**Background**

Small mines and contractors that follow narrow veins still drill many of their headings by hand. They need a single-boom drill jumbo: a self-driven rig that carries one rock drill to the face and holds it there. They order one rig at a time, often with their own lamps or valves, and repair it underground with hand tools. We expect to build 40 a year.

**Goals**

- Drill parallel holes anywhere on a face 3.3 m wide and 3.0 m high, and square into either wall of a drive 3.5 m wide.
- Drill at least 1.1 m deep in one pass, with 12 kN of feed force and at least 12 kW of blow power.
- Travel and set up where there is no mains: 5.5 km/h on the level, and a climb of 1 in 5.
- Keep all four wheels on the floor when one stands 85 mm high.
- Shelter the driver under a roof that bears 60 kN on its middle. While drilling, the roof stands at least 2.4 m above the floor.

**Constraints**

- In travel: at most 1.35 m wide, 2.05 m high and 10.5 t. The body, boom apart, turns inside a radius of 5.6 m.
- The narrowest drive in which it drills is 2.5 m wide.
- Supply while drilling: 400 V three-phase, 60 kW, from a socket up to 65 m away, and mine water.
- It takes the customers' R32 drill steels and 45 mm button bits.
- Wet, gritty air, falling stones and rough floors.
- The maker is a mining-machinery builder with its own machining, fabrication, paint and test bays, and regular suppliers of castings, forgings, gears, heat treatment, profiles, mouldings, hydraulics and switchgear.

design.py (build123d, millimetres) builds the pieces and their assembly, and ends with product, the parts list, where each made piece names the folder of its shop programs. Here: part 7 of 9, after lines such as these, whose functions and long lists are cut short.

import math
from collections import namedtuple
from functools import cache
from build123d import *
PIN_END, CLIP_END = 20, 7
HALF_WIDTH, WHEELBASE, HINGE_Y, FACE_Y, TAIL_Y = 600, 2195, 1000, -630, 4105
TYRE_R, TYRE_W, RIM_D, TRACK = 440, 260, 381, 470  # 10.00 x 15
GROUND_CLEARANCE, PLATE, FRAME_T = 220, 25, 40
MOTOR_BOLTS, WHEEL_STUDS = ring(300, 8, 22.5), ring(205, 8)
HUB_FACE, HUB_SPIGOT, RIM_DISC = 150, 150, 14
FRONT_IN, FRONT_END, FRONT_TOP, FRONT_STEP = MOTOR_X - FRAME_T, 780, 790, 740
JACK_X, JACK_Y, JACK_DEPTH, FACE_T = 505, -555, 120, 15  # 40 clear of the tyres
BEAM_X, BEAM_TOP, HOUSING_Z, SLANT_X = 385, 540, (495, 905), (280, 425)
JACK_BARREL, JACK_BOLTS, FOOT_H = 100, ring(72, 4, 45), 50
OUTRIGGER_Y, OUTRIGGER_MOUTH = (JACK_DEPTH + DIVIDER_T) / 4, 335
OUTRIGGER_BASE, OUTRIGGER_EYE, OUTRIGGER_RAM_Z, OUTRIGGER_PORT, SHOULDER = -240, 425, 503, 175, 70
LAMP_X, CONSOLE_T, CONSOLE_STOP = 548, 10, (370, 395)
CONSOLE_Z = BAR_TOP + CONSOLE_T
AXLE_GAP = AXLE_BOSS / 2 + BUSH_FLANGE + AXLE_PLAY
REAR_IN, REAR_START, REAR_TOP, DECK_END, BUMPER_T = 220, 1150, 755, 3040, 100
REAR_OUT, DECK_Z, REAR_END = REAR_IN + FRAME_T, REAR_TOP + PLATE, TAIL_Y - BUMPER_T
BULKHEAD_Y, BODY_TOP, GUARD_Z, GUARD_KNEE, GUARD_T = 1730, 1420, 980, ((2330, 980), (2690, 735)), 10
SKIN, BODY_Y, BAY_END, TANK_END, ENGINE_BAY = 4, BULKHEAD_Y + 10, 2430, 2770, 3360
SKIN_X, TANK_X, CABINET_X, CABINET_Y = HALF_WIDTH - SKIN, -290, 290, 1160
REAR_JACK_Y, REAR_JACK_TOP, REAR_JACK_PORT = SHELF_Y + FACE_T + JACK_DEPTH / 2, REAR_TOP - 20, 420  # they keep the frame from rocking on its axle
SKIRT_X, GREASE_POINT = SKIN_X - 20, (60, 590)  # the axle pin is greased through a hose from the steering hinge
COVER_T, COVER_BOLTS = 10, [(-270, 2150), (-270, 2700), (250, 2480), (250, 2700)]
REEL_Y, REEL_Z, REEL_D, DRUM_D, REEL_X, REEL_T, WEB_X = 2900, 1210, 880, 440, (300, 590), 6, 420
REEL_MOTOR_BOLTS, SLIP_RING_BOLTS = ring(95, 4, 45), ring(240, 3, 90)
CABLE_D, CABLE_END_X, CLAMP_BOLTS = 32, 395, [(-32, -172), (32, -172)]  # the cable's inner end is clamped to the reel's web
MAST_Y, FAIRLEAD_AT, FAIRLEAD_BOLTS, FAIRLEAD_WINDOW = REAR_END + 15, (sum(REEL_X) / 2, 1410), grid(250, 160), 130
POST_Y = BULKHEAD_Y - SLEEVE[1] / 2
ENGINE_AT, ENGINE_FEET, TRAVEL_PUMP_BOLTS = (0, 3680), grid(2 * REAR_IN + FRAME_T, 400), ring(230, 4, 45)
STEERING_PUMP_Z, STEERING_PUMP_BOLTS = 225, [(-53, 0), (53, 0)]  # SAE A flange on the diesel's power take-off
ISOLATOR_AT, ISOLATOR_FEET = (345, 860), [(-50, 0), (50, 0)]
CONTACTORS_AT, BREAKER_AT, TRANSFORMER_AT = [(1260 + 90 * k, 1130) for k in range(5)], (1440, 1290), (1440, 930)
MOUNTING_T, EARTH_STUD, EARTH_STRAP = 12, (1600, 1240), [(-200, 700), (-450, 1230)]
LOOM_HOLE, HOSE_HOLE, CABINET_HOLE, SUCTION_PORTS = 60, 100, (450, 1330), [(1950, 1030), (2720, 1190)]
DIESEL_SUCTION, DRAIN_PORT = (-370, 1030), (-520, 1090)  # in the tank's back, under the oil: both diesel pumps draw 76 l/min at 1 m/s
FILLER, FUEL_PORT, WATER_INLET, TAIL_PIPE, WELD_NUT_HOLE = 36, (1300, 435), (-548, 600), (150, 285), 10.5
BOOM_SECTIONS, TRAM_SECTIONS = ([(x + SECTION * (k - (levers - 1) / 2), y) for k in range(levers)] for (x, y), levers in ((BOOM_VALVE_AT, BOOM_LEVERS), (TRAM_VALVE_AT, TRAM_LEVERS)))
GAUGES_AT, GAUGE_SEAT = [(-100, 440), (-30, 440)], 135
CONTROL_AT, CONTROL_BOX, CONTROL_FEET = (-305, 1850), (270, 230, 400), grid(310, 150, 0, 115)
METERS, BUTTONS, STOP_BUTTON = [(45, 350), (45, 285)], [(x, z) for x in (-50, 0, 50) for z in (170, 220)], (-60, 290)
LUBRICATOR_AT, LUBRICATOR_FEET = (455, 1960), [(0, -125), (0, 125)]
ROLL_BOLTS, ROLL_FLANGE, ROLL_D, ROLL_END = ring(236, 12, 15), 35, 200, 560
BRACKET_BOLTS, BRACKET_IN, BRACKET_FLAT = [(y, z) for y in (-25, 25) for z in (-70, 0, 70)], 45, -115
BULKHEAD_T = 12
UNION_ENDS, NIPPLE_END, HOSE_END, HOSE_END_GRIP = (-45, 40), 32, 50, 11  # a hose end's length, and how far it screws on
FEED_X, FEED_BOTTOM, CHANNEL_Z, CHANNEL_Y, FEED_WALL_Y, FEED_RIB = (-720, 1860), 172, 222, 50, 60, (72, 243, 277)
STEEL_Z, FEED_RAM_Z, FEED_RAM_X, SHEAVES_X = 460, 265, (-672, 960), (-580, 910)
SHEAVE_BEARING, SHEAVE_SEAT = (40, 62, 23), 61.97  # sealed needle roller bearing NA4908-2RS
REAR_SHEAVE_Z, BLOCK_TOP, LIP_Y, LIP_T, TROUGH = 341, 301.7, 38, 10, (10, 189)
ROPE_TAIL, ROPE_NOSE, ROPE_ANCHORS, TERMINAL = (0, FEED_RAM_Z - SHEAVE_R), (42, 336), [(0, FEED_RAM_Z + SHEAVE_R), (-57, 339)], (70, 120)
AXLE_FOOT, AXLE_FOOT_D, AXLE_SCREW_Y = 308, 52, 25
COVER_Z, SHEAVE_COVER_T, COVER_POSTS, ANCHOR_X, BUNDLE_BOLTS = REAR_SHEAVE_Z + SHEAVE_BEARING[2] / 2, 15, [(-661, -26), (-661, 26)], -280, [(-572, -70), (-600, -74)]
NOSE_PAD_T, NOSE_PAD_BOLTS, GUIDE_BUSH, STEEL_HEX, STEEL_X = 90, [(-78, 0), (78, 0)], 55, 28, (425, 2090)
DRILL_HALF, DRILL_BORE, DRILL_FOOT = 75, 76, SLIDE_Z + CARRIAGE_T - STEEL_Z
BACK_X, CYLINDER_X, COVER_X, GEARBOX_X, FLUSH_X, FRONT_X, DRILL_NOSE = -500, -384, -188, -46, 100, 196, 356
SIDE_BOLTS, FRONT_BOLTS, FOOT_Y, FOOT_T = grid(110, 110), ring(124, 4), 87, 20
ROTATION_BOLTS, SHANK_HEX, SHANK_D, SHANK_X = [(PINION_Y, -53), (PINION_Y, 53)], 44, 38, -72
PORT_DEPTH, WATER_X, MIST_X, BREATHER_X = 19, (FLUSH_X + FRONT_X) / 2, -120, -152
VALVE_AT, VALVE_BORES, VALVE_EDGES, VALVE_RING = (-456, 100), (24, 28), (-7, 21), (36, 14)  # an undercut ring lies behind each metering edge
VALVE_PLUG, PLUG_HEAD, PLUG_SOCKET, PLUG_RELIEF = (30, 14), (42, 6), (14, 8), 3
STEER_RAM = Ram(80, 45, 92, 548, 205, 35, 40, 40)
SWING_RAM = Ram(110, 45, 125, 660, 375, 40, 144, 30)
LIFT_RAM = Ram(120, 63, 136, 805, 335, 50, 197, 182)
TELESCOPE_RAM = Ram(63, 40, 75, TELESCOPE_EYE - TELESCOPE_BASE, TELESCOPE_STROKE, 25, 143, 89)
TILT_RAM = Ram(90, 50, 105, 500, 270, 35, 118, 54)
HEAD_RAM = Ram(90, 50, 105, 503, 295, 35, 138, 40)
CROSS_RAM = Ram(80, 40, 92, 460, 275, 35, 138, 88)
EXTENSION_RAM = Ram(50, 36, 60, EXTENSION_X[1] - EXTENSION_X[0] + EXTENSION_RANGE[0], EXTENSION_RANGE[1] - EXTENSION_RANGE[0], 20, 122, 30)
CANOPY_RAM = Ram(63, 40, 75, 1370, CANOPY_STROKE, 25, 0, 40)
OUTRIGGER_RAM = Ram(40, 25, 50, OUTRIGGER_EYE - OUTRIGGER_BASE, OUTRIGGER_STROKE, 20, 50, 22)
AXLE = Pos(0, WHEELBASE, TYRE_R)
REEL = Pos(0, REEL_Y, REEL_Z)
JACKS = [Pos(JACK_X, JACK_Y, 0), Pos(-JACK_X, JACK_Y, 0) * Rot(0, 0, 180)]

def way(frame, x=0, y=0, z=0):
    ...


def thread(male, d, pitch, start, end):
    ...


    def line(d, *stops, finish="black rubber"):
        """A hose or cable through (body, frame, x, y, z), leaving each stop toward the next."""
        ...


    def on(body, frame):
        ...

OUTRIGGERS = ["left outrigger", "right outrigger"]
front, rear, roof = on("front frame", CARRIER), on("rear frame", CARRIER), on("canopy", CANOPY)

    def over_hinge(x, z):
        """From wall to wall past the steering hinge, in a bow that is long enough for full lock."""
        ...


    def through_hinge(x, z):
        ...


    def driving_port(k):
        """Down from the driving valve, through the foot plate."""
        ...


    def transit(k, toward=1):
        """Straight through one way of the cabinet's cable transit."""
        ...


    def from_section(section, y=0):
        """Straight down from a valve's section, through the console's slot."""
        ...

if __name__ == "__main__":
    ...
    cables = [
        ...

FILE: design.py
        line(32, *rear((485, 3430, 1015), (330, 3435, 1015), (205, 3410, 1040), (185, 3250, 1130), (0, 3150, 1140), (-380, 3040, 1110), (DRAIN_PORT[0], 2900, DRAIN_PORT[1]), (DRAIN_PORT[0], TANK_END + 45, DRAIN_PORT[1]))),
        line(22, *rear((-40, 2950, 660), (-120, 3070, 720), (-190, 3075, 860), (-200, 2990, 1130), (-180, 2830, 1215), (-185, 2745, 1205), (TANK_X + 50, *SUCTION_PORTS[1]))),
        *(line(16, ("rear axle", AXLE, side * 110, 20, 40), ("rear axle", AXLE, side * 98, 20, 108), ("rear axle", AXLE, side * 98, 20, 175), *rear((side * 85, 2290, 665), (side * 50, 2400, 668), (-20 + side * 10, 2700, 660), (-40, 2950, 660))) for side in (1, -1)),
        *(line(16, *front((side * 110, 30, 400), (side * 25, 150, 400), (-40, 400, 405))) for side in (1, -1)),
        line(16, *front((-40, 400, 405)), *through_hinge(-100, 410)[::-1], *rear((-90, 1800, 450), (-90, 2000, 670), (-90, 2400, 670), (-40, 2950, 660))),
        line(28, *rear((60, 1845, 980), (170, 1830, 1010), (290, 1772, 1060), (440, 1772, 1060), (530, 1870, 1050), (530, 1990, 1050))),
        line(22, *rear((60, 1845, 1035), (110, 1842, 1025), (140, 1840, 960), (130, 1840, 880))),
        line(28, *rear((530, 2090, 1050), (530, 2240, 1100), (420, 2350, 1220), (250, 2200, 1240), (190, 1950, 1150), (130, 1840, 880), (120, 1830, 740), (82, 1720, 600), (40, 1500, 560), (-60, 1300, 560)), *over_hinge(-60, 560), *front((-20, 520, 620), (40, 420, 800), (48, 500, 1200), (48, 550, CONSOLE_Z))),
        line(28, *rear((360, 1870, 1160), (340, 1865, 1260), (200, 1820, 1290), (110, 1790, 1100), (90, 1800, 770), (82, 1700, 640), (40, 1500, 600), (-60, 1300, 600)), *over_hinge(-60, 600), *front((-40, 560, 650), (-5, 440, 800), (-50, 510, 1200), (-62, 550, CONSOLE_Z))),
        line(28, *rear((360, 2210, 1160), (330, 2230, 1290), (60, 2420, 1330), (-130, 2560, 1340), (-200, 2560, 1423), (-290, 2560, 1478), (-388, 2560, 1465))),
        *(line(26, *rear((side * 30, 3090, 720), (side * 60, 2900, 690), (side * 70, 2400, 690), (side * 60, 2290, 680)), ("rear axle", AXLE, side * 78, 5, 175), ("rear axle", AXLE, side * 78, 0, 108), ("rear axle", AXLE, side * 110, 0, 70)) for side in (1, -1)),
        *(line(26, *rear((k * 30 - 20, 3090, 700), (-105 - k * 35, 2850, 680), (-120 - k * 30, 2380, 688), (-120 - k * 30, 2000, 688), (-100, 1800, 480 + k * 30)), *through_hinge(-100, 450 + k * 30), *front((-40, 400, 440), (side * 20, 150, 440), (side * 110, 30, 440))) for k, side in enumerate((1, -1))),
        # Steering pump, driving valve and steering cylinder; pilot hoses to the travel pump; carry-over to the console, and from valve to valve under it
        line(16, *driving_port(0), *rear((-200, 1090, 560), (-65, 1120, 520), (-60, REAR_START + 25, 520), (40, 1500, 520), (82, 1700, 540), (125, 1950, 695), (130, 2400, 700), (135, 2950, 695), (140, 3090, 730), (135, 3220, 900), (95, 3320, 975), (40, 3335, 980))),
        line(18, *driving_port(1), *rear((-230, 1100, 530), (-65, 1120, 490), (-60, REAR_START + 25, 490), (40, 1500, 485), (82, 1700, 500), (100, 1950, 670), (102, 2400, 668), (100, 2900, 655), (90, 3060, 690), (50, 3130, 720))),
        line(18, *driving_port(2), *rear((-330, 970, 610)), *front((-185, FRONT_END - 12, 600), (-110, 600, 615), (60, 450, 660), (150, 440, 615), (235, 480, 543))),
        line(18, *driving_port(3), *rear((-345, 980, 560)), *front((-195, FRONT_END - 12, 570), (-110, 540, 585), (50, 430, 830), (250, 550, 1300)), *from_section(TRAM_SECTIONS[3], -30)[::-1]),
        line(18, *from_section(TRAM_SECTIONS[0], 30), *front((100, 630, 1320), (-85, 630, 1320)), *from_section(BOOM_SECTIONS[7], 30)[::-1]),
        line(22, *from_section((68, 576)), *front((10, 625, 1290), (-135, 635, 1290)), *from_section(BOOM_SECTIONS[6], 30)[::-1]),
        # The front jacks' hoses lie in a loop that pays out with the outriggers; the outrigger cylinders share a lever, and their hoses pass the saddle
        *(line(16, *from_section(TRAM_SECTIONS[k]), *front((200, 540, 1250), (50, 400 + side * 10, 860), (30, 330, 720), (0, 0, 690), (side * 150, -300, 640), (side * 30, -390, 620 + side * 10), (-side * 110, -460, 600 + side * 10), (-side * 30, JACK_Y + 10, BEAM_TOP + 34 + side * 10), (side * 160, JACK_Y, BEAM_TOP + 22), (side * 250, JACK_Y, BEAM_TOP + 45), (side * 325, JACK_Y, 700)), *on(OUTRIGGERS[k], JACKS[k])((-122, 0, 835), (-85, 0, 930), (-40, 0, 975), (0, 0, 945), (0, 0, HOUSING_Z[1]))) for k, side in enumerate((1, -1))),
        line(14, *from_section(TRAM_SECTIONS[2]), *front((210, 570, 1250), (70, 400, 860), (55, 330, 720), (35, 0, 660), (0, -300, 600), (0, -440, 590))),
        *(line(12, *front((0, -440, 590), (side * 90, -480, 615), (side * (OUTRIGGER_PORT - 10), JACK_Y + side * OUTRIGGER_Y + 5, 600), (side * OUTRIGGER_PORT, JACK_Y + side * OUTRIGGER_Y, 560), (side * OUTRIGGER_PORT, JACK_Y + side * OUTRIGGER_Y, OUTRIGGER_RAM_Z + OUTRIGGER_RAM.tube / 2))) for side in (1, -1)),
        *(line(16, *rear((side * (JACK_X - JACK_BARREL / 2), REAR_JACK_Y, REAR_JACK_PORT), (side * (REAR_IN - 20), REAR_JACK_Y, REAR_JACK_PORT), (side * 60, 2640, 520), (side * 20, 2430, 690), (side * 20, 1990, 690), (-60, 1800, 440 + side * 12)), *through_hinge(-60, 430 + side * 12), *front((-30, 560, 470), (35 + side * 10, 450, 800), (255, 575 + side * 10, 1300)), *from_section(TRAM_SECTIONS[3], side * 10)[::-1]) for side in (1, -1)),
        line(18, *rear((0, POST_Y - 25, 370), (-20, 1550, 385), (-140, 1300, 530)), *over_hinge(-140, 530), *front((-80, 540, 600), (20, 460, 800), (290, 580, 1300)), *from_section(TRAM_SECTIONS[4])[::-1]),
        line(18, *rear((REAR_OUT, REEL_Y, REEL_Z), (200, REEL_Y, REEL_Z), (140, 2780, 1230), (160, 2500, 1220), (200, 2100, 1180), (160, 1870, 950), (150, 1850, 770), (20, 1800, 560)), *through_hinge(-165, 545), *front((-90, 540, 570), (0, 400, 800), (325, 580, 1300)), *from_section(TRAM_SECTIONS[5])[::-1]),
        # Grease to the axle pin, fuel, water and oil mist
        line(8, *rear((GREASE_POINT[0], REAR_START + PLATE, GREASE_POINT[1]), (GREASE_POINT[0], 1300, GREASE_POINT[1]), (105, POST_Y, 570), (45, 1980, 662), (45, 2420, 662), (20, 2490, 540), (0, 2460, 450), (0, WHEELBASE + AXLE_GAP + PLATE + PIN_END, TYRE_R))),
        line(10, *rear((32 - REAR_IN, *FUEL_PORT), (-168, 1325, 418), (-175, 1400, 370), (-211, 1490, 345), (-212.5, 1560, 340), (-212.5, 1740, 350), (-210, 1800, 390), (-170, 1920, 640), (-170, 2000, 695), (-170, 2060, 700), (-170, 2400, 700), (-190, 2900, 725), (-195, 3400, 700), (-185, 3560, 680), (-150, 3600, 680))),
        line(22, *rear((WATER_INLET[0], 5000, 11), (WATER_INLET[0], 4550, 90), (WATER_INLET[0], 4300, 540), (WATER_INLET[0], TAIL_Y + 30, WATER_INLET[1]), (WATER_INLET[0], REAR_END - 40, WATER_INLET[1]), (WATER_INLET[0], 3400, 620), (WATER_INLET[0], 2960, 630), (-535, 2885, 630), (-495, 2865, 630))),
        line(25, *rear((-420, 2880, 750), (-400, 2890, 850), (-250, 3010, 930), (-120, 3000, 1230), (100, 2700, 1300), (200, 2400, 1160), (300, 2340, 1080), (360, 2280, 1070))),
        line(25, *rear((360, 1800, 1100), (330, 1768, 1110), (250, 1762, 1130), (60, 1770, 1120), (-100, 1790, 950), (-100, 1810, 770), (-85, 1740, 620)), *through_hinge(-110, 590), *front((-140, 540, 640), (-150, 420, 800), (-85, 530, 1250), (-75, 565, CONSOLE_Z))),
        line(16, *rear((-420, 3510, 860), (-380, 3350, 950), (-150, 3050, 1280), (100, 2650, 1360), (380, 2150, 1340), (450, 1980, 1350), (*LUBRICATOR_AT, BODY_TOP + COVER_T))),
        line(16, *rear((445, 1950, BODY_TOP + COVER_T), (430, 1930, 1350), (0, 1800, 1250), (-130, 1830, 950), (-130, 1840, 770), (-85, 1760, 640)), *through_hinge(-140, 615), *front((-170, 540, 670), (-185, 440, 800), (-100, 540, 1250), (-50, 570, CONSOLE_Z))),
        # 400 V
        line(CABLE_D, *rear(*((FAIRLEAD_AT[0], y, z) for y, z in ((REEL_Y, 1625), (3300, 1555), (3950, 1420), (4100, 1408), (4260, 1360), (4480, 800), (4680, 120), (5000, 16))))),
        line(CABLE_D, ("reel", REEL, CABLE_END_X, 0, -141), ("reel", REEL, CABLE_END_X, 0, -DRUM_D / 2)),
        line(25, *rear((REAR_OUT, REEL_Y, 1102), (217, 2882, 1105), (212, 2780, 1170), (210, 2450, 1250), (330, 2250, 1370), (440, 1900, 1355), *transit(0, -1), (420, 1600, 1345), (372, 1512, 1310))),
        line(8, *rear((REAR_OUT, REEL_Y, 1119), (217, 2882, 1122), (212, 2780, 1189), (210, 2450, 1270), (335, 2255, 1388), (458, 1900, 1366), *transit(1, -1), (440, 1620, 1368), (380, 1600, 1362), (325, 1600, 1325), (311, 1600, 1274)), finish="green plastic"),
        # The earth strap hangs in a loop beside the hinge, which is still slack at full lock
        line(8, *front((EARTH_STRAP[0][0], EARTH_STRAP[0][1] + 34, FRONT_STEP + 20), (EARTH_STRAP[0][0], 770, FRONT_STEP + 22), (-240, 820, 760), (-320, 820, 735), (-375, 790, 670), (-385, 790, 590)), *rear((-480, 1070, 590), (-470, 1075, 690), (-455, 1095, 760), (EARTH_STRAP[1][0], 1145, DECK_Z + 12), (EARTH_STRAP[1][0], EARTH_STRAP[1][1] - 34, DECK_Z + 5)), finish="green plastic"),
        *(line(12, *rear((362, 1440 + (y - 1440) * 0.3, 1235), (362, 1440 + (y - 1440) * 0.5, 1214), (362, y - (y - 1440) * 0.15, 1203), (362, y, 1180))) for y, _ in CONTACTORS_AT if y != 1440),
        line(10, *rear((400, 1360, 1080), (400, 1372, 1048), (400, 1395, 1038), (400, 1418, 1048), (400, 1430, 1080))),
        *(line(20, *rear((431, y, 1130), (510 - k * 10, y + 70, 1165), (510 - k * 15, 1600, 1310 + k * 25), *transit(3 - k), (400, 1900, 1285 + k * 24), (120, 2120, 1265 + k * 24), (k * 40, 2290, 1255 + k * 24))) for k, (y, _) in enumerate(CONTACTORS_AT[:2])),
        line(12, *rear((431, 1530, 1130), (475, 1570, 1190), (445, 1660, 1300), *transit(4), (300, 1950, 1330), (-180, 2500, 1300), (-240, 2900, 1150), (-400, 3150, 880), (-420, 3190, 780))),
        line(12, *rear((431, 1620, 1130), (462, 1635, 1190), (430, 1665, 1300), *transit(5), (290, 1950, 1350), (-160, 2500, 1315), (-225, 2900, 1180), (-420, 3500, 1000), (-420, 3800, 718))),
        line(10, *rear((406, 1400, 1260), (540, 1360, 1170), (545, 1380, 1000), (481, 1420, 930))),
        # 24 V
        line(16, *rear((481, 1460, 930), (530, 1480, 960), (555, 1540, 1050), (490, 1650, 1280), *transit(6), (250, 1880, 1350), (-120, 1965, 1340), (-205, 1965, 1385), (-210, 1965, 1460), (-245, 1965, 1490), (-290, 1965, 1495))),
        line(12, *rear((-290, 1985, 1530), (-235, 1982, 1515), (-200, 1980, 1460), (-195, 1978, 1385), (-110, 1985, 1360), (260, 1900, 1378), *transit(7, -1), (435, 1665, 1325), (475, 1675, 1200), (460, 1660, 1050))),
        *(line(6, *rear((460, 1660, 1050), (445, y + 50, 1040), (420, y + 25, 1050), (415, y + 20, 1080))) for y, _ in CONTACTORS_AT),
        line(16, *rear((370, 3310, 726), (366, 3325, 775), (362, 3335, ISOLATOR_AT[1] - 35))),
        line(16, *rear((325, 3335, ISOLATOR_AT[1] - 35), (305, 3315, 730), (285, 3290, 640), (240, 3280, 600), (170, 3300, 560), (185, 3420, 545), (195, 3540, 640), (150, 3580, 660))),
        line(16, *rear((470, 3319, 718), (470, 3461, 718))),
        line(16, *rear((370, 3470, 726), (355, 3450, 755), (310, 3390, 735), (290, 3330, 670), (240, 3315, 635), (200, 3350, 605), (205, 3450, 610), (195, 3590, 690), (150, 3620, 700))),
        line(12, *rear((150, 3530, 1028), (150, 3430, 1050), (100, 3250, 1200), (-60, 2700, 1350), (-190, 2100, 1350), (-200, 1975, 1380), (-200, 1975, 1460), (-290, 1990, 1510))),
        *(line(8, *rear((-290, 1940, 1520), (-260, 1915, 1600), (CONTROL_AT[0] + x, 1915, BODY_TOP + COVER_T + z - 15), (CONTROL_AT[0] + x, CONTROL_AT[1] + 26, BODY_TOP + COVER_T + z))) for x, z in (*METERS, *BUTTONS, STOP_BUTTON)),
        line(8, *rear((-445, 2560, 1505), (-400, 2560, 1540), (-240, 2540, 1500), (-190, 2530, 1423), (-190, 2450, 1370), (-222, 2020, 1375), (-222, 1955, 1450), (-290, 1950, 1470))),
        line(14, *rear((-290, 1930, 1480), (-215, 1950, 1470), (-205, 1950, 1380), (-170, 1870, 1150), (-150, 1860, 770), (-90, 1780, 430)), *through_hinge(-150, 420), *front((-190, 520, 520), (-200, 400, 800), (-150, 505, 1250), (0, 505, 1400))),
        *(line(8, *front((0, 505, 1400), (side * 120, 503, 1430), (side * 300, 503, 1433), (side * 460, 530, 1436), (side * 525, 560, 1460), (side * 550, 535, 1466), (side * LAMP_X, 500, 1465))) for side in (1, -1)),
        line(8, *front((0, 505, 1400), (150, 508, 1405), (315, 510, 1395), (345, 490, 1360), (358, 430, 1352), (368, 397, 1385), (*CONSOLE_STOP, CONSOLE_Z - 30))),
        # Reel's limit switch, the travel pump's forward cut-off and the air cooler's fan join the engine's loom
        line(8, *rear((REAR_OUT, REEL_Y + 17, 1100), (225, REEL_Y + 30, 1105), (180, 3050, 1180), (100, 3250, 1200))),
        line(8, *rear((-30, 3260, 822), (-50, 3255, 950), (20, 3250, 1130), (100, 3250, 1200))),
        line(8, *rear((435, 3635, 1100), (340, 3570, 1150), (200, 3430, 1225), (100, 3250, 1200))),
        # The roof lamp's cable hangs in a loop that pays out as the canopy rises
        line(8, *rear((-290, 1975, 1480), (-225, 1970, 1475), (-205, 1965, 1423), (-190, 1950, 1375), (-20, 1810, 1370), (0, 1790, 1430), (-60, 1775, 1480), (-200, 1750, 1475), (-245, 1705, 1400), (-250, 1700, 1100), (-250, 1655, 1020), (-245, 1610, 1100)), *roof((-220, 1605, 1640), (-215, 1570, 1775), (-225, 1400, 1812), (-290, 800, 1815), (-305, 600, 1780), (-290, 550, 1660), (-305, 545, 1590), (-335, 545, 1600), (-345, 545, 1700), (-365, 535, 1752), (-378, 512, 1758))),
        *(line(8, *rear((-290, 1980, 1490), (-228, 1975, 1478), (-210, 1975, 1423), (-200, 2010, 1375), (-190, 2150, 1360), (-100, 2750, 1375), (side * 200, 3500, 1280), (side * 470, 3900, 1000), (side * 480, 3960, 820), (side * 480, 3990, 778), (side * 480, 4027, 768))) for side in (1, -1)),
    ]


    def copies(piece, first, last):
        return [f"{piece}-{k}" for k in range(first, last + 1)]

    def made(name, material, finish, **more):
        return name, {"folder": name.lower().replace(" ", "_"), "material": material, "finish": finish, **more}

    def unit(name, sold_as, finish, kg, **more):
        return name, {"bought": sold_as, "finish": finish, "grams": 1000 * kg, **more}

    def ram_name(ram):
        valve = "" if ram is OUTRIGGER_RAM else " and counterbalance valve"
        return f"hydraulic cylinder {ram.bore}/{ram.rod} x {ram.stroke}, {ram.closed} closed, with bronze-bushed eyes for {ram.pin} mm pins{valve}, 210 bar, holding 350 bar"

    def put(names, *moves):
        """A step of assembly: the moves that take these copies out again, from their place outward."""
        names = [names] if isinstance(names, str) else names
        if len(moves) > 1:
            return {"put": names, "path": list(moves)}
        return {"put": names, "from": moves[0].normalized(), "travel": moves[0].length} if moves else {"put": names}

    def group(name, *steps):
        return {"group": name, "steps": list(steps)}

    def outrigger_steps(k):
        """An outrigger is welded and gets its cylinder on the bench; both slide into the box, and a shoulder screw from above catches the cylinder's base."""
        jack, name = JACKS[k - 1], OUTRIGGERS[k - 1]
        return [
            group(name,
                put(f"Outrigger beam-{k}"),
                put(f"Jack floor-{k}", way(jack, x=80)),
                put(f"Jack sleeve-{k}", way(jack, x=170)),
                put(f"Outrigger lug-{k}", way(jack, y=-90)),
                put(f"Jack wall-{k}", way(jack, x=20)),
                put(f"Jack cap-{k}", way(jack, z=20)),
                put([f"Outrigger barrel-{k}", f"Outrigger rod-{k}"], way(jack, y=-90)),
                put(f"Pin 20x70-{k}", way(jack, z=90)),
                put(f"Circlip 20-{2 * k - 1}", way(jack, z=12)),
                put(f"Circlip 20-{2 * k}", way(jack, z=-12)),
            ),
            put(f"@{name}", way(jack, x=820)),
            put(f"Shoulder screw-{k}", way(jack, z=110)),
        ]

    S355, S235, ALLOY, CASE_STEEL, BRONZE = "structural steel S355", "mild steel S235", "alloy steel 42CrMo4", "case-hardening steel 16MnCr5", "phosphor bronze"
    CREAM_PAINT, ORANGE_PAINT, RED_PAINT, DARK_PAINT, DRILL_PAINT, NAVY_PAINT, YELLOW_PAINT, BLUE_PAINT, LAMP_PAINT = "#e9e0c8 paint", "#e2622b paint", "#c8452f paint", "#2e3036 paint", "#3d414a paint", "#14284a paint", "#b9a23c paint", "#3c5a78 paint", "#a89a78 paint"
    pieces = dict([
        made("Front belly", S355, CREAM_PAINT),
        made("Front side", S355, CREAM_PAINT),
        made("Steering base lug", S355, CREAM_PAINT),
        made("Front wall", S355, CREAM_PAINT),
        made("Hinge tongue", S355, CREAM_PAINT),
        made("Hinge boss", S355, CREAM_PAINT),
        made("Jack beam face", S355, CREAM_PAINT),
        made("Jack beam pan", S355, CREAM_PAINT),
        made("Jack beam divider", S355, CREAM_PAINT),
        made("Jack beam guide", S355, CREAM_PAINT),
        made("Jack floor", S355, YELLOW_PAINT),
        made("Jack beam saddle", S235, CREAM_PAINT),
        made("Jack wall", S355, CREAM_PAINT),
        made("Jack cap", S355, CREAM_PAINT),
        made("Front deck", S355, CREAM_PAINT),
        made("Brow plate", S355, CREAM_PAINT),
        made("Front lid", S355, CREAM_PAINT),
        made("Support back", S355, CREAM_PAINT),
        made("Support gusset", S355, CREAM_PAINT),
        made("Support rib", S355, CREAM_PAINT),
        made("Shelf post", S355, CREAM_PAINT),
        made("Swing shelf", S355, CREAM_PAINT),
        made("Cardan lug", S355, CREAM_PAINT),
        made("Lamp bar", S355, CREAM_PAINT),
        made("Lamp bracket", S235, CREAM_PAINT),
        made("Console plate", S355, CREAM_PAINT),
        made("Console wing", S235, CREAM_PAINT),
        made("Hose guard", S355, CREAM_PAINT),
        made("Front mudguard", S235, CREAM_PAINT),
        made("Big bush", BRONZE, "bronze"),
        unit("Steering barrel", ram_name(STEER_RAM), CREAM_PAINT, 13.8, material="steel"),
        unit("Steering rod", ram_name(STEER_RAM), "chrome", 7.5, material="steel"),
        made("Pin 35x96", ALLOY, "ground steel"),
        unit("Circlip 35", "shaft circlip DIN 471 35 x 1.5, groove 33 x 1.6", "blackened spring steel", 0.0043, material="spring steel", flexible=True),
        made("Rear belly", S355, CREAM_PAINT),
        made("Rear side", S355, CREAM_PAINT),
        made("Tail belly", S355, CREAM_PAINT),
        made("Skid plate", S355, CREAM_PAINT),
        made("Rear wall", S355, CREAM_PAINT),
        made("Axle hanger", S355, CREAM_PAINT),
        made("Post sleeve", S355, CREAM_PAINT),
        made("Hinge fork", S355, CREAM_PAINT),
        made("Steering eye lug", S355, CREAM_PAINT),
        made("Pod floor", S355, CREAM_PAINT),
        made("Pod front", S355, CREAM_PAINT),
        made("Pod back", S355, CREAM_PAINT),
        made("Pod side", S355, CREAM_PAINT),
        made("Rear deck", S355, CREAM_PAINT),
        made("Body bulkhead", S355, CREAM_PAINT),
        made("Bumper", S355, CREAM_PAINT),
        made("Battery shelf", S355, CREAM_PAINT),
        made("Pump shelf", S355, CREAM_PAINT),
        made("Skirt", S355, CREAM_PAINT),
        made("Rear jack web", S355, CREAM_PAINT),
        made("Rear jack cap", S355, CREAM_PAINT),
        made("Wheel arch", S355, CREAM_PAINT),
        made("Rear mudguard", S235, CREAM_PAINT),
        made("Reel wall", S355, CREAM_PAINT),
        made("Bay back", S355, CREAM_PAINT),
        made("Bay side", S355, CREAM_PAINT),
        unit("Weld nut", "hexagon weld nut DIN 929 M8", "ground steel", 0.005, material=S235, threads=[thread(False, 8, 1.25, (0, 0, 0), (0, 0, 6.5))]),
        made("Engine bay wall", S355, CREAM_PAINT),
        made("Tank gusset", S355, CREAM_PAINT),
        made("Tank floor", S355, CREAM_PAINT),
        made("Tank side", S355, CREAM_PAINT),
        made("Tank inner side", S355, CREAM_PAINT),
        made("Suction stub", S355, CREAM_PAINT),
        made("Tank socket", S355, CREAM_PAINT),
        made("Tank end", S355, CREAM_PAINT),
        made("Tank back", S235, CREAM_PAINT),
        made("Drain stub", S235, CREAM_PAINT),
        made("Tank lid", S355, CREAM_PAINT),
        made("Cabinet shell", S235, CREAM_PAINT),
        made("Mounting plate", S355, CREAM_PAINT),
        made("Cabinet frame", S355, CREAM_PAINT),
        made("Cabinet top", S355, CREAM_PAINT),
        unit("Hose nipple", "hose nipple M20 x 1.5 with sealing ring, 37 deg flare", "zinc steel", 0.1, threads=[thread(True, 20, 1.5, (0, 0, -12), (0, 0, 0))]),
        unit("Hose grommet", "rubber grommet for a 100 hole in 10 plate", "black rubber", 0.05, material="rubber"),
        made("Axle flange", S355, CREAM_PAINT),
        made("Axle web", S355, CREAM_PAINT),
        made("Axle boss", S355, CREAM_PAINT),
        made("Axle end", S355, CREAM_PAINT),
        made("Axle pin", ALLOY, "ground steel"),
        made("Keeper", S355, CREAM_PAINT),
        ("Bolt M12x25", {"bought": "ISO4017 M12x25"}),

        unit("Grease nipple", "grease nipple M10x1, DIN 71412 A, straight", "zinc steel", 0.0061, threads=[thread(True, 10, 1, (0, 0, -5.5), (0, 0, 0))]),
        made("Hinge pin", ALLOY, "ground steel"),
        unit("Wheel motor", "hydraulic radial-piston wheel motor 780 cm3 with spring-applied wet disc brake", DARK_PAINT, 72),
        unit("Wheel hub", "hydraulic radial-piston wheel motor 780 cm3 with spring-applied wet disc brake", CREAM_PAINT, 28, threads=[thread(True, 20, 2.5, (*at, HUB_FACE + 42), (*at, HUB_FACE + 2)) for at in WHEEL_STUDS]),
        ("Bolt M16x45", {"bought": "ISO4017 M16x45"}),
        unit("Rim", "wheel 10.00 x 15: mine-service tyre on a 7.5-15 rim with 8 holes", CREAM_PAINT, 38),
        unit("Tyre", "wheel 10.00 x 15: mine-service tyre on a 7.5-15 rim with 8 holes", "black rubber", 75, material="rubber"),
        ("Nut M20", {"bought": "ISO4032 M20"}),
        made("Outrigger beam", S355, YELLOW_PAINT),
        made("Jack sleeve", S355, YELLOW_PAINT),
        made("Outrigger lug", S355, YELLOW_PAINT),
        unit("Outrigger barrel", ram_name(OUTRIGGER_RAM), YELLOW_PAINT, 5.0, material="steel"),
        unit("Outrigger rod", ram_name(OUTRIGGER_RAM), "chrome", 2.6, material="steel"),
        unit("Shoulder screw", "hexagon socket shoulder screw ISO 7379 20 x 70, M16", "blackened steel", 0.28, threads=[thread(True, 16, 2, (0, 0, -22), (0, 0, 0))]),
        unit("Jack barrel", "hydraulic jack cylinder 80/50 x 400, base mounted, with lock valve, 210 bar", YELLOW_PAINT, 24, threads=[thread(False, 12, 1.75, (*at, HOUSING_Z[1]), (*at, HOUSING_Z[1] - 24)) for at in JACK_BOLTS]),
        unit("Jack rod", "hydraulic jack cylinder 80/50 x 400, base mounted, with lock valve, 210 bar", "chrome", 10, threads=[thread(True, 24, 3, (0, 0, FOOT_H - 35), (0, 0, FOOT_H))]),
        unit("Rear jack barrel", "hydraulic jack cylinder 80/50 x 320, base mounted, with lock valve, 210 bar", YELLOW_PAINT, 18, threads=[thread(False, 12, 1.75, (*at, REAR_JACK_TOP), (*at, REAR_JACK_TOP - 24)) for at in JACK_BOLTS]),
        unit("Rear jack rod", "hydraulic jack cylinder 80/50 x 320, base mounted, with lock valve, 210 bar", "chrome", 8, threads=[thread(True, 24, 3, (0, 0, FOOT_H - 35), (0, 0, FOOT_H))]),
        made("Jack foot", "steel C45", DARK_PAINT),
        ("Bolt M12x40", {"bought": "ISO4017 M12x40"}),
        unit("Battery", "battery 12 V 120 Ah in its tray", "black plastic", 36),
        ("Bolt M10x20", {"bought": "ISO4017 M10x20"}),
        unit("Battery isolator", "battery isolator switch 24 V with 250 A fuse", "black plastic", 0.6),
        ("Bolt M8x16", {"bought": "ISO4017 M8x16"}),
        unit("Reel motor", "hydraulic hub motor 200 cm3 with slip valve", DARK_PAINT, 12, threads=[thread(False, 12, 1.75, (0, *at), (24, *at)) for at in REEL_MOTOR_BOLTS]),
        unit("Reel hub", "hydraulic hub motor 200 cm3 with slip valve", "ground steel", 3.6, threads=[thread(False, 12, 1.75, (WEB_X - REAR_OUT, *at), (135, *at)) for at in REEL_MOTOR_BOLTS]),
        unit("Slip ring stator", "through-bore slip ring 4 x 125 A, 1000 V, with geared limit switch of two contacts", DARK_PAINT, 9, threads=[thread(False, 12, 1.75, (0, *at), (24, *at)) for at in SLIP_RING_BOLTS]),
        unit("Slip ring rotor", "through-bore slip ring 4 x 125 A, 1000 V, with geared limit switch of two contacts", "brass", 7, threads=[thread(False, 12, 1.75, (WEB_X - REAR_OUT, *at), (WEB_X - REAR_OUT - 24, *at)) for at in SLIP_RING_BOLTS]),
        made("Reel drum", S235, CREAM_PAINT),
        made("Reel web", S355, CREAM_PAINT),
        made("Reel flange", S355, CREAM_PAINT),
        ("Bolt M12x30", {"bought": "ISO4017 M12x30"}),
        unit("Trailing cable", "trailing cable 4 x 25 mm2, 32 across, 80 m", "black rubber", 140),
        unit("Cable clamp", "strain-relief clamp with bell mouth for 32 mm cable", "black plastic", 0.3, threads=[thread(False, 8, 1.25, (WEB_X, *at), (WEB_X - 16, *at)) for at in CLAMP_BOLTS]),
        made("Fairlead mast", S355, CREAM_PAINT),
        unit("Fairlead frame", "four-roller fairlead for cable to 40 mm, rollers 80", "zinc steel", 12),
        unit("Fairlead roller", "four-roller fairlead for cable to 40 mm, rollers 80", "black plastic", 1.1),
        unit("Pump motor", "three-phase motor 45 kW, 400/690 V, 1475 rpm, IEC 225M, foot and flange mounted (B35), IP55", BLUE_PAINT, 320),
        unit("Drilling pump", "radial-piston pump with two outlets, 93 and 55 l/min, 210 bar, with 250 bar relief valves, bell housing and coupling", DARK_PAINT, 95),
        ("Bolt M16x60", {"bought": "ISO4017 M16x60"}),
        ("Nut M16", {"bought": "ISO4032 M16"}),
        unit("Diesel engine", "air-cooled three-cylinder diesel 30 kW with starter, alternator, fuel lift pump, SAE A power take-off, catalyser and tail pipe", DARK_PAINT, 300, material="cast iron", threads=[*(thread(False, 12, 1.75, (u, -280, v - 20), (u, -255, v - 20)) for u, v in TRAVEL_PUMP_BOLTS), *(thread(False, 10, 1.5, (u, -280, STEERING_PUMP_Z), (u, -260, STEERING_PUMP_Z)) for u, _ in STEERING_PUMP_BOLTS)]),
        unit("Travel pump", "variable axial-piston pump 75 cm3 with charge pump, loop flushing valve, pilot-operated swash plate and 24 V forward cut-off", DARK_PAINT, 55),
        unit("Steering pump", "gear pump 16 cm3, SAE A flange, 37 l/min, with 210 bar relief and check valve", DARK_PAINT, 5),
        unit("Water pump", "centrifugal water pump 4000 l/h at 15 bar with 4 kW 400 V motor", BLUE_PAINT, 60),
        unit("Compressor", "piston compressor 400 l/min at 4 bar with 3 kW 400 V motor", BLUE_PAINT, 65),
        ("Bolt M10x25", {"bought": "ISO4017 M10x25"}),
        unit("Air cooler", "air-blast oil cooler 7 kW, 60 l/min, with 1 bar bypass and 24 V 100 W fan", DARK_PAINT, 9),
        unit("Oil cooler", "counterflow water-to-oil cooler 25 kW", "ground steel", 28),
        unit("Pressure filter", "pressure filter 10 um, 250 bar", DARK_PAINT, 12),
        unit("Return filter", "tank-top return filter 25 um with low-oil switch", DARK_PAINT, 5),
        unit("Filler cap", "filler breather M36 x 2 with sealing ring", "black plastic", 0.3, threads=[thread(True, FILLER, 2, (0, 0, -16), (0, 0, 0))]),
        unit("Contactor", "contactor 3 x 65 A with 24 V coil and thermal overload relay", "grey plastic", 1.6),
        unit("Motor starter", "motor starter 4 kW 400 V: motor-protective circuit breaker 6.3 to 10 A, 50 kA, with contactor and 24 V coil", "grey plastic", 1.0),
        unit("Main breaker", "circuit breaker 3 x 125 A, overload set to 105 A, with earth-fault and undervoltage release and side operator", "black plastic", 3),
        unit("Breaker handle", "padlockable rotary handle IP65 with shaft, M22 x 1.5", RED_PAINT, 0.2, threads=[thread(True, 22, 1.5, (0, 0, -20), (0, 0, 0))]),
        unit("Cable transit", "round sealing transit IP65 for 8 cables, for a 100 hole in 10 plate", "black rubber", 0.2, material="rubber"),
        made("Door gasket", "foam", "black rubber"),
        unit("Door spacer", "steel spacer sleeve 14 x 8.4 x 4", "zinc steel", 0.003),
        unit("Transformer", "transformer 400 V to 24 V, 1.3 kVA, with fuses on both sides, rectifier and charger", DARK_PAINT, 22),
        unit("Earth lug", "ring cable lug M8 for 25 mm2", "tin", 0.012, material="copper"),
        ("Bolt M8x12", {"bought": "ISO4017 M8x12"}),
        made("Cabinet door", S355, CREAM_PAINT),
        made("Bay door", S355, CREAM_PAINT),
        ("Bolt M8x20", {"bought": "ISO4017 M8x20"}),
        made("Top cover", S355, CREAM_PAINT),
        unit("Loom grommet", "rubber grommet for a 60 hole in 10 plate", "black rubber", 0.02, material="rubber"),
        made("Hood top", S355, CREAM_PAINT),
        made("Hood long side", S355, CREAM_PAINT),
        made("Hood short side", S355, CREAM_PAINT),
        made("Hood back", S355, CREAM_PAINT),
        made("Grille", S355, NAVY_PAINT),
        unit("Work lamp", "caged work lamp 24 V 70 W with stud M12", LAMP_PAINT, 1.6, threads=[thread(True, 12, 1.75, (0, 0, -26), (0, 0, 0))]),
        made("Control floor", S355, DARK_PAINT),
        made("Control shell", S235, DARK_PAINT),
        made("Control side", S355, DARK_PAINT),
        made("Control frame", S355, DARK_PAINT),
        made("Control top", S355, DARK_PAINT),
        unit("Relay unit", "relay and fuse unit 24 V for stop circuit, lamps and starters", "grey plastic", 2),
        made("Control panel", S355, DARK_PAINT),
        unit("Panel meter", "panel meter for volts and hours, M22 x 1.5", "white plastic", 0.08, threads=[thread(True, 22, 1.5, (0, 0, -30), (0, 0, 0))]),
        unit("Push button", "push button 24 V 3 A, M22 x 1.5", "white plastic", 0.05, threads=[thread(True, 22, 1.5, (0, 0, -30), (0, 0, 0))]),
        unit("Stop button", "mushroom emergency stop, 2 break contacts, 24 V 3 A, M22 x 1.5", RED_PAINT, 0.08, threads=[thread(True, 22, 1.5, (0, 0, -30), (0, 0, 0))]),
        unit("Panel nut", "thin panel nut M22x1.5, hexagon 27, 3 thick, brass", "nickel", 0.007, material="brass", threads=[thread(False, 22, 1.5, (0, 0, 0), (0, 0, 3))]),
        unit("Washer 8", "plain washer 8, ISO 7089", "zinc steel", 0.002),
        unit("Shank lubricator", "air-oil shank lubricator in a steel case, 10 l", CREAM_PAINT, 24),
        unit("Fire bottle", "fire suppression bottle 9 kg with foot", RED_PAINT, 17),
        unit("Drilling valve", "hand-lever drilling valve block with anti-jamming, 210 bar", CREAM_PAINT, 17, threads=[thread(False, 12, 1.75, (u, -60, GAUGE_SEAT), (u, -60, GAUGE_SEAT - 16)) for u in (-38, 32)]),
        unit("Boom valve", "hand-lever valve bank, 8 sections of 38, 60 l/min, 210 bar", DARK_PAINT, 32),
        unit("Tramming valve", "hand-lever valve bank, 6 sections of 38, for jacks, outriggers, canopy and reel, with carry-over, 210 bar", CREAM_PAINT, 19),
        unit("Driving valve", "joystick valve with priority steering section, pilot section for travel and brake release, 210 bar", DARK_PAINT, 12),
        made("Foot plate", S355, CREAM_PAINT),
        made("Toe guard", S235, CREAM_PAINT),
        unit("Gauge", "glycerine pressure gauge 63, 0 to 250 bar, on a stem M12", "white plastic", 0.5, threads=[thread(True, 12, 1.75, (0, 0, -12), (0, 0, 0))]),
        ("Lock nut M12", {"bought": "ISO7040 M12"}),
        unit("Canopy barrel", ram_name(CANOPY_RAM), CREAM_PAINT, 22, material="steel"),
        unit("Canopy rod", ram_name(CANOPY_RAM), "chrome", 13.6, material="steel"),
        unit("Seat", "operator's low-profile seat with lap belt", "black plastic", 14),
        made("Roof", S355, CREAM_PAINT),
        made("Canopy lug", S355, CREAM_PAINT),
        made("Canopy post", S355, CREAM_PAINT),
        made("Roof rib", S355, CREAM_PAINT),
        made("Roof brow", S235, CREAM_PAINT),
        made("Roof side", S355, CREAM_PAINT),
        made("Roof back", S355, CREAM_PAINT),
        made("Lamp pad", S355, CREAM_PAINT),
        made("Pin 25x86", ALLOY, "ground steel"),
        unit("Circlip 25", "shaft circlip DIN 471 25 x 1.2, groove 23.9 x 1.3", "blackened spring steel", 0.0019, material="spring steel", flexible=True),
        made("Swing boss", S355, CREAM_PAINT),
        made("Link rib", S355, CREAM_PAINT),
        made("Link cheek", S355, CREAM_PAINT),
        made("Boom flange", S355, CREAM_PAINT),
        made("Boom side", S355, CREAM_PAINT),
        made("Lift boss", S355, CREAM_PAINT),
        made("Root doubler", S355, CREAM_PAINT),
        made("Boom wear frame", S355, CREAM_PAINT),
        made("Boom collar", S355, CREAM_PAINT),
        made("Lift saddle", S355, CREAM_PAINT),
        made("Swing eye lug", S355, CREAM_PAINT),
        made("Swing eye guard", S355, CREAM_PAINT),
        made("Hose hoop", S355, CREAM_PAINT),
        made("Inner tube", S355, "blackened steel"),
        made("Head cheek", S355, CREAM_PAINT),
        made("Head ear", S355, CREAM_PAINT),
        made("Eye spacer", S355, CREAM_PAINT),
        made("Head top", S355, CREAM_PAINT),
        made("Boom puck", BRONZE, "bronze"),
        unit("Telescope barrel", ram_name(TELESCOPE_RAM), CREAM_PAINT, 25.7, material="steel"),
        unit("Telescope rod", ram_name(TELESCOPE_RAM), "chrome", 15.0, material="steel"),
        made("Pin 25x174", ALLOY, "ground steel"),
        made("Pin 25x198", ALLOY, "ground steel"),
        made("Boom pad", BRONZE, "bronze"),
        made("Pad shim", "stainless steel 304", "stainless steel"),
        ("Bolt M8x30", {"bought": "ISO4017 M8x30"}),
        unit("Flow valve", "twin flow control valve that sets the telescope's speed, 210 bar", CREAM_PAINT, 6),
        ("Bolt M10x35", {"bought": "ISO4017 M10x35"}),
        made("Lift pin", ALLOY, "ground steel"),
        unit("Lift barrel", ram_name(LIFT_RAM), CREAM_PAINT, 47.9, material="steel"),
        unit("Lift rod", ram_name(LIFT_RAM), "chrome", 28.0, material="steel"),
        made("Pin 50x263", ALLOY, "ground steel"),
        unit("Circlip 50", "shaft circlip DIN 471 50 x 2, groove 47 x 2.15", "blackened spring steel", 0.0104, material="spring steel", flexible=True),
        made("Pin 50x248", ALLOY, "ground steel"),
        unit("Swing barrel", ram_name(SWING_RAM), CREAM_PAINT, 22.3, material="steel"),
        unit("Swing rod", ram_name(SWING_RAM), "chrome", 10.7, material="steel"),
        unit("Swing ball", ram_name(SWING_RAM), "ground steel", 0.22),
        made("Pin 40x102", ALLOY, "ground steel"),
        unit("Circlip 40", "shaft circlip DIN 471 40 x 1.75, groove 37.5 x 1.85", "blackened spring steel", 0.0063, material="spring steel", flexible=True),
        made("Cardan block", S355, CREAM_PAINT),
        made("Cardan bush", BRONZE, "bronze"),
        made("Pin 40x158", ALLOY, "ground steel"),
        made("Swing pin", ALLOY, "ground steel"),
        made("Cardan pin", ALLOY, "ground steel"),
        made("Long bush", BRONZE, "bronze"),
        made("Tilt boss", S355, CREAM_PAINT),
        made("Tilt side", S355, CREAM_PAINT),
        made("Tilt core", S355, CREAM_PAINT),
        made("Tilt rib", S355, CREAM_PAINT),
        made("Yoke boss", S355, CREAM_PAINT),
        made("Guard web", S355, CREAM_PAINT),
        made("Guard plate", S355, CREAM_PAINT),
        made("Guard doubler", S355, CREAM_PAINT),
        made("Tilt bush", BRONZE, "bronze"),
        made("Head bush", BRONZE, "bronze"),
        made("Tilt pin", ALLOY, "ground steel"),
        unit("Tilt barrel", ram_name(TILT_RAM), CREAM_PAINT, 14.9, material="steel"),
        unit("Tilt rod", ram_name(TILT_RAM), "chrome", 8.8, material="steel"),
        made("Pin 35x174", ALLOY, "ground steel"),
        made("Pin 35x120", ALLOY, "ground steel"),
        made("Yoke flange", S355, CREAM_PAINT),
        made("Yoke crank", S355, CREAM_PAINT),
        made("Yoke plate", S355, CREAM_PAINT),
        made("Yoke pin", ALLOY, "ground steel"),
        unit("Feed swing barrel", ram_name(HEAD_RAM), CREAM_PAINT, 14.6, material="steel"),
        unit("Feed swing rod", ram_name(HEAD_RAM), "chrome", 8.5, material="steel"),
        made("Pin 35x106", ALLOY, "ground steel"),
        made("Pin 35x184", ALLOY, "ground steel"),
        ("Dowel 20x40", {"bought": "ISO2338 20x40"}),
        unit("Roll-over shaft", "helical-spline rotary actuator 360 deg, 7.5 kNm at 210 bar, with counterbalance valve", CREAM_PAINT, 43),
        unit("Roll-over housing", "helical-spline rotary actuator 360 deg, 7.5 kNm at 210 bar, with counterbalance valve", CREAM_PAINT, 80, threads=[thread(False, 16, 2, (ROLL_END, *at), (ROLL_END - 32, *at)) for at in BRACKET_BOLTS]),
        ("Cap screw M12x55", {"bought": "ISO4762 M12x55"}),
        made("Bracket flange", S355, CREAM_PAINT),
        made("Bracket cheek", S355, CREAM_PAINT),
        made("Cross boss", S355, CREAM_PAINT),
        made("Roll bulkhead", S355, CREAM_PAINT),
        unit("Bulkhead union", "bulkhead union M20 x 1.5, 37 deg flare ends", "zinc steel", 0.14, threads=[thread(True, 20, 1.5, (0, 0, -BULKHEAD_T - 14), (0, 0, 0)), *(thread(True, 16, 1.5, (0, 0, z), (0, 0, z - math.copysign(16, z))) for z in UNION_ENDS)]),
        unit("Hose end", "crimp hose fitting with swivel nut M16 x 1.5, 37 deg flare", "zinc steel", 0.11, threads=[thread(False, 16, 1.5, (0, 0, 0), (0, 0, HOSE_END_GRIP + 1))]),
        ("Thin nut M20", {"bought": "ISO4035 M20x1.5"}),
        ("Bolt M16x50", {"bought": "ISO4017 M16x50"}),
        made("Cradle tube", S355, CREAM_PAINT),
        made("Cradle lug", S355, CREAM_PAINT),
        made("Cradle tail lug", S355, CREAM_PAINT),
        made("Holder seat", S355, CREAM_PAINT),
        unit("Extension barrel", ram_name(EXTENSION_RAM), CREAM_PAINT, 17, material="steel"),
        unit("Extension rod", ram_name(EXTENSION_RAM), "chrome", 12.5, material="steel"),
        made("Pin 20x154", ALLOY, "ground steel"),
        unit("Circlip 20", "shaft circlip DIN 471 20 x 1.2, groove 19 x 1.3", "blackened spring steel", 0.0014, material="spring steel", flexible=True),
        made("Cross pin", ALLOY, "ground steel"),
        unit("Cross barrel", ram_name(CROSS_RAM), CREAM_PAINT, 10.9, material="steel"),
        unit("Cross rod", ram_name(CROSS_RAM), "chrome", 6.6, material="steel"),
        made("Pin 35x144", ALLOY, "ground steel"),
        made("Feed beam", "aluminium 6061-T6", RED_PAINT),
        made("Rail strip", "stainless steel 304", "stainless steel"),
        made("Carriage stop", S355, RED_PAINT),
        ("Bolt M10x45", {"bought": "ISO4017 M10x45"}),
        made("Extension foot", S355, RED_PAINT),
        made("Extension lug", S355, RED_PAINT),
        ("Cap screw M12x35", {"bought": "ISO4762 M12x35"}),
        unit("Feed barrel", "hydraulic feed cylinder 50/32 x 625 with guide blocks and sheave fork, fed through the rod, 210 bar", RED_PAINT, 26, threads=[
            thread(False, 16, 2, (SHEAVES_X[0], 0, AXLE_FOOT), (SHEAVES_X[0], 0, AXLE_FOOT - 24)),
            *(thread(False, 10, 1.5, (*at, BLOCK_TOP), (*at, BLOCK_TOP - 26)) for at in COVER_POSTS),
            thread(False, 8, 1.25, (SHEAVES_X[1], AXLE_SCREW_Y, BLOCK_TOP), (SHEAVES_X[1], AXLE_SCREW_Y, FEED_RAM_Z + SHEAVE_BEARING[0] / 2)),
        ]),
        unit("Feed rod", "hydraulic feed cylinder 50/32 x 625 with guide blocks and sheave fork, fed through the rod, 210 bar", "chrome", 5, threads=[thread(True, 20, 2.5, (FEED_X[0] - 60, 0, FEED_RAM_Z), (FEED_X[0] - 10, 0, FEED_RAM_Z))]),
        made("Tail plate", S355, RED_PAINT),
        ("Bolt M10x40", {"bought": "ISO4017 M10x40"}),
        ("Lock nut M20", {"bought": "ISO7040 M20"}),
        unit("Rope stop", "swaged stop with shank for 7 mm compacted wire rope", "zinc steel", 0.04),
        made("Carriage plate", S355, ORANGE_PAINT),
        made("Rope anchor", S355, ORANGE_PAINT),
        made("Long holder", "aluminium 6061-T6", ORANGE_PAINT),
        made("Long pad", "acetal (POM)", "black plastic"),
        ("Bolt M12x45", {"bought": "ISO4017 M12x45"}),
        ("Set screw M8x40", {"bought": "ISO4026 M8x40"}),
        ("Nut M8", {"bought": "ISO4032 M8"}),
        made("Rear sheave axle", "steel C45", "ground steel"),
        made("Sheave", "steel C45", "blackened steel"),
        unit("Sheave bearing", "sealed needle roller bearing NA4908-2RS, 40 x 62 x 23", "ground steel", 0.16),
        unit("Sheave race", "sealed needle roller bearing NA4908-2RS, 40 x 62 x 23", "ground steel", 0.09),
        made("Front sheave axle", "steel C45", "ground steel"),
        ("Set screw M8x16", {"bought": "ISO4026 M8x16"}),
        made("Cover post", "steel C45", "blackened steel"),
        made("Sheave cover", S355, RED_PAINT),
        ("Bolt M16x80", {"bought": "ISO4017 M16x80"}),
        ("Bolt M10x80", {"bought": "ISO4017 M10x80"}),
        made("Bundle arm", S355, DARK_PAINT),
        made("Guide saddle", S355, RED_PAINT),
        made("Guide ring", S355, RED_PAINT),
        made("Guide bush", "PA6", "black plastic"),
        unit("Circlip 55", "shaft circlip DIN 471 55 x 2, groove 52 x 2.15", "blackened spring steel", 0.0121, material="spring steel", flexible=True),
        made("Short holder", "aluminium 6061-T6", ORANGE_PAINT),
        made("Short pad", "acetal (POM)", "black plastic"),
        made("Tow bar", S355, RED_PAINT),
        made("Tow roller", "steel C45", "blackened steel"),
        ("Bolt M10x16", {"bought": "ISO4017 M10x16"}),
        made("Nose plate", S355, ORANGE_PAINT),
        made("Nose box", S235, ORANGE_PAINT),
        made("Nose front", S355, ORANGE_PAINT),
        made("Nose spigot", S355, ORANGE_PAINT),
        made("Nose lug", S355, ORANGE_PAINT),
        unit("Spray nozzle", "water spray nozzle M20 x 1.5, orifice 1, 37 deg flare", "zinc steel", 0.1, threads=[thread(True, 20, 1.5, (0, 0, -12), (0, 0, 0))]),
        unit("Rope terminal", "swaged stud terminal M12 for 7 mm compacted wire rope", "zinc steel", 0.15, threads=[thread(True, 12, 1.75, (0, 0, -44), (0, 0, TERMINAL[0]))]),
        ("Nut M12", {"bought": "ISO4032 M12"}),
        unit("Nose pad", "rubber nose pad 210 x 90, bonded to a steel plate", "black rubber", 4.2, material="rubber"),
        made("Pin 20x70", ALLOY, "ground steel"),
        made("Shelf stem", S355, RED_PAINT),
        made("Hose shelf", S355, RED_PAINT),
        made("Feed bulkhead", S355, ORANGE_PAINT),
        made("Shelf rib", S355, RED_PAINT),
        ("Bolt M10x90", {"bought": "ISO4017 M10x90"}),
        made("Gear housing", ALLOY, DRILL_PAINT),
        unit("Needle cup 25", "drawn cup needle bearing HK2520, 25 x 32 x 20", "ground steel", 0.018),
        unit("Needle cage 25", "drawn cup needle bearing HK2520, 25 x 32 x 20", "ground steel", 0.015),
        made("Bearing shim", "stainless steel 304", "stainless steel"),
        unit("Bearing cup", "taper roller bearing 30212, 60 x 110 x 23.75", "ground steel", 0.29),
        unit("Bearing cone", "taper roller bearing 30212, 60 x 110 x 23.75", "ground steel", 0.59),
        made("Chuck gear", CASE_STEEL, "ground steel"),
        made("Idler axle", CASE_STEEL, "ground steel"),
        made("Idler gear", CASE_STEEL, "ground steel"),
        unit("Needle cup 30", "drawn cup needle bearing HK3022, 30 x 37 x 22", "ground steel", 0.023),
        unit("Needle cage 30", "drawn cup needle bearing HK3022, 30 x 37 x 22", "ground steel", 0.019),
        made("Pinion", CASE_STEEL, "ground steel"),
        unit("Shank adapter", "shank adapter R38, hexagon drive 44", "ground steel", 4.5, threads=[thread(True, SHANK_D, 12.7, (0, 0, STEEL_X[0]), (0, 0, DRILL_NOSE + 4))]),
        made("Gear cover", ALLOY, DRILL_PAINT),
        made("Thrust sleeve", CASE_STEEL, "ground steel"),
        made("Damper stop", ALLOY, DRILL_PAINT),
        ("Dowel 10x80", {"bought": "ISO2338 10x80"}),
        unit("Needle cup 40", "drawn cup needle bearing HK4020, 40 x 47 x 20", "ground steel", 0.028),
        unit("Needle cage 40", "drawn cup needle bearing HK4020, 40 x 47 x 20", "ground steel", 0.023),
        unit("Rotation motor", "orbital hydraulic motor 125 cm3, 175 bar, hexagon shaft 22", DRILL_PAINT, 7.5),
        unit("Rotation shaft", "orbital hydraulic motor 125 cm3, 175 bar, hexagon shaft 22", "ground steel", 0.35),
        made("Stop ring", CASE_STEEL, "ground steel"),
        made("Flushing housing", ALLOY, ORANGE_PAINT, threads=[thread(False, 16, 2, (FLUSH_X, *at), (FLUSH_X + 36, *at)) for at in SIDE_BOLTS]),
        made("Flushing head", "stainless steel 304", "stainless steel"),
        ("O-ring 71x3", {"bought": "ORING 71x3"}),
        unit("Water seal", "polyurethane cup seal 38 x 48 x 7 for a turning shank, 25 bar", "blue rubber", 0.005, material="TPU"),
        made("Front head", ALLOY, DRILL_PAINT),
        made("Front bush", BRONZE, "bronze"),
        ("Cap screw M12x110", {"bought": "ISO4762 M12x110"}),
        made("Front guide", BRONZE, "bronze"),
        unit("Front seal", "polyurethane cup seal 50 x 60 x 7 for a hammer piston, 250 bar", "blue rubber", 0.006, material="TPU"),
        made("Impact piston", CASE_STEEL, "ground steel"),
        made("Drill cylinder", ALLOY, DRILL_PAINT),
        made("Cylinder liner", CASE_STEEL, "ground steel"),
        unit("Valve expander", "sealing expander 22 for cross drillings, 280 bar", "zinc steel", 0.05),
        unit("Large expander", "sealing expander 16 for cross drillings, 350 bar", "zinc steel", 0.018),
        unit("Small expander", "sealing expander 12 for cross drillings, 350 bar", "zinc steel", 0.008),
        ("O-ring 18x2", {"bought": "ORING 18x2"}),
        ("O-ring 20x2", {"bought": "ORING 20x2"}),
        ("O-ring 22x2", {"bought": "ORING 22x2"}),
        ("O-ring 32x2", {"bought": "ORING 32x2"}),
        ("O-ring 12x2", {"bought": "ORING 12x2"}),
        ("O-ring 65x3", {"bought": "ORING 65x3"}),
        ("O-ring 16x2", {"bought": "ORING 16x2"}),
        made("Tail guide", BRONZE, "bronze"),
        unit("Tail seal", "polyurethane cup seal 45 x 55 x 7 for a hammer piston, 250 bar", "blue rubber", 0.005, material="TPU"),
        made("Back head", ALLOY, DRILL_PAINT, threads=[thread(False, VALVE_PLUG[0], 1.5, (*VALVE_AT, side * DRILL_HALF), (*VALVE_AT, side * (DRILL_HALF - PORT_DEPTH))) for side in (-1, 1)]),
        made("Valve spool", CASE_STEEL, "ground steel"),
        made("Valve plug", ALLOY, "blackened steel", threads=[thread(True, VALVE_PLUG[0], 1.5, (0, 0, -VALVE_PLUG[1]), (0, 0, -PLUG_RELIEF))]),
        ("Stud M16x655", {"bought": "ROD M16x655"}),
        ("Lock nut M16", {"bought": "ISO7040 M16"}),
        unit("Port plug", "flanged port plug M20 x 1.5 with soft seal and hexagon socket, 400 bar", "zinc steel", 0.05, threads=[thread(True, 20, 1.5, (0, 0, -14), (0, 0, 0))]),
        unit("Breather", "breather plug M20 x 1.5 with 3 bar check valve and sintered filter", "zinc steel", 0.04, threads=[thread(True, 20, 1.5, (0, 0, -14), (0, 0, 0))]),
        unit("Accumulator", "hydraulic diaphragm accumulator 0.16 l, 250 bar, nitrogen charged, M20 x 1.5", DRILL_PAINT, 1.6, threads=[thread(True, 20, 1.5, (0, 0, -12), (0, 0, 0))]),
        unit("Coupling sleeve", "coupling sleeve R38 to R32", "black plastic", 1.4, threads=[thread(False, SHANK_D, 12.7, (0, 0, DRILL_NOSE + 6), (0, 0, STEEL_X[0])), thread(False, 32, 12.7, (0, 0, STEEL_X[0] + 65), (0, 0, STEEL_X[0]))]),
        unit("Drill steel", "hollow drill steel, hexagon 28, R32 ends, 1665 long", "blackened steel", 8.4, threads=[thread(True, 32, 12.7, (0, 0, end), (0, 0, end + run)) for end, run in zip(STEEL_X, (70, -55))]),
        unit("Button bit", "carbide button bit 45, R32", "ground steel", 0.45, threads=[thread(False, 32, 12.7, (0, 0, -50), (0, 0, 0))]),
    ])
    bodies = {
        "front frame": [
            "Front belly-1", "Front side-1", "Front side-2", "Steering base lug-1", "Steering base lug-2", "Front wall-1", "Hinge tongue-1", "Hinge tongue-2",
            "Hinge boss-1", "Hinge boss-2", "Jack beam face-1", "Jack beam face-2", "Jack beam pan-1", "Jack beam saddle-1",
            "Front deck-1", "Brow plate-1", "Front lid-1", "Support back-1", "Support gusset-1", "Support gusset-2",
            "Support rib-1", "Shelf post-1", "Shelf post-2", "Swing shelf-1", "Swing shelf-2", "Cardan lug-1", "Cardan lug-2", "Lamp bar-1", "Lamp bracket-1",
            "Lamp bracket-2", "Console plate-1", "Hose guard-1", "Front mudguard-1", "Front mudguard-2", *copies("Big bush", 1, 4), "Pin 35x96-1", "Circlip 35-1",
            "Circlip 35-2", "Keeper-5", "Bolt M12x25-13", "Bolt M12x25-14", "Grease nipple-5", "Grease nipple-9", "Wheel motor-1", "Wheel motor-2",
            *copies("Bolt M16x45", 1, 16), *copies("Bolt M10x20", 22, 33), "Earth lug-2", "Bolt M8x12-2", "Work lamp-3", "Work lamp-4",
            "Stop button-2", "Drilling valve-1", "Drilling valve-2", "Boom valve-1", "Tramming valve-1", "Gauge-1", "Gauge-2", "Lock nut M12-1", "Lock nut M12-2",
            "Bolt M12x25-15", "Bolt M12x25-16", "Swing pin-1", "Cardan pin-1", "Keeper-6", "Panel nut-11",
            "Jack beam divider-1", "Jack beam guide-1", "Outrigger barrel-1", "Outrigger barrel-2", "Shoulder screw-1", "Shoulder screw-2",
            "Console wing-1", "Console wing-2",
        ],
        "steering barrel": ["Steering barrel-1"],
        "steering rod": ["Steering rod-1"],
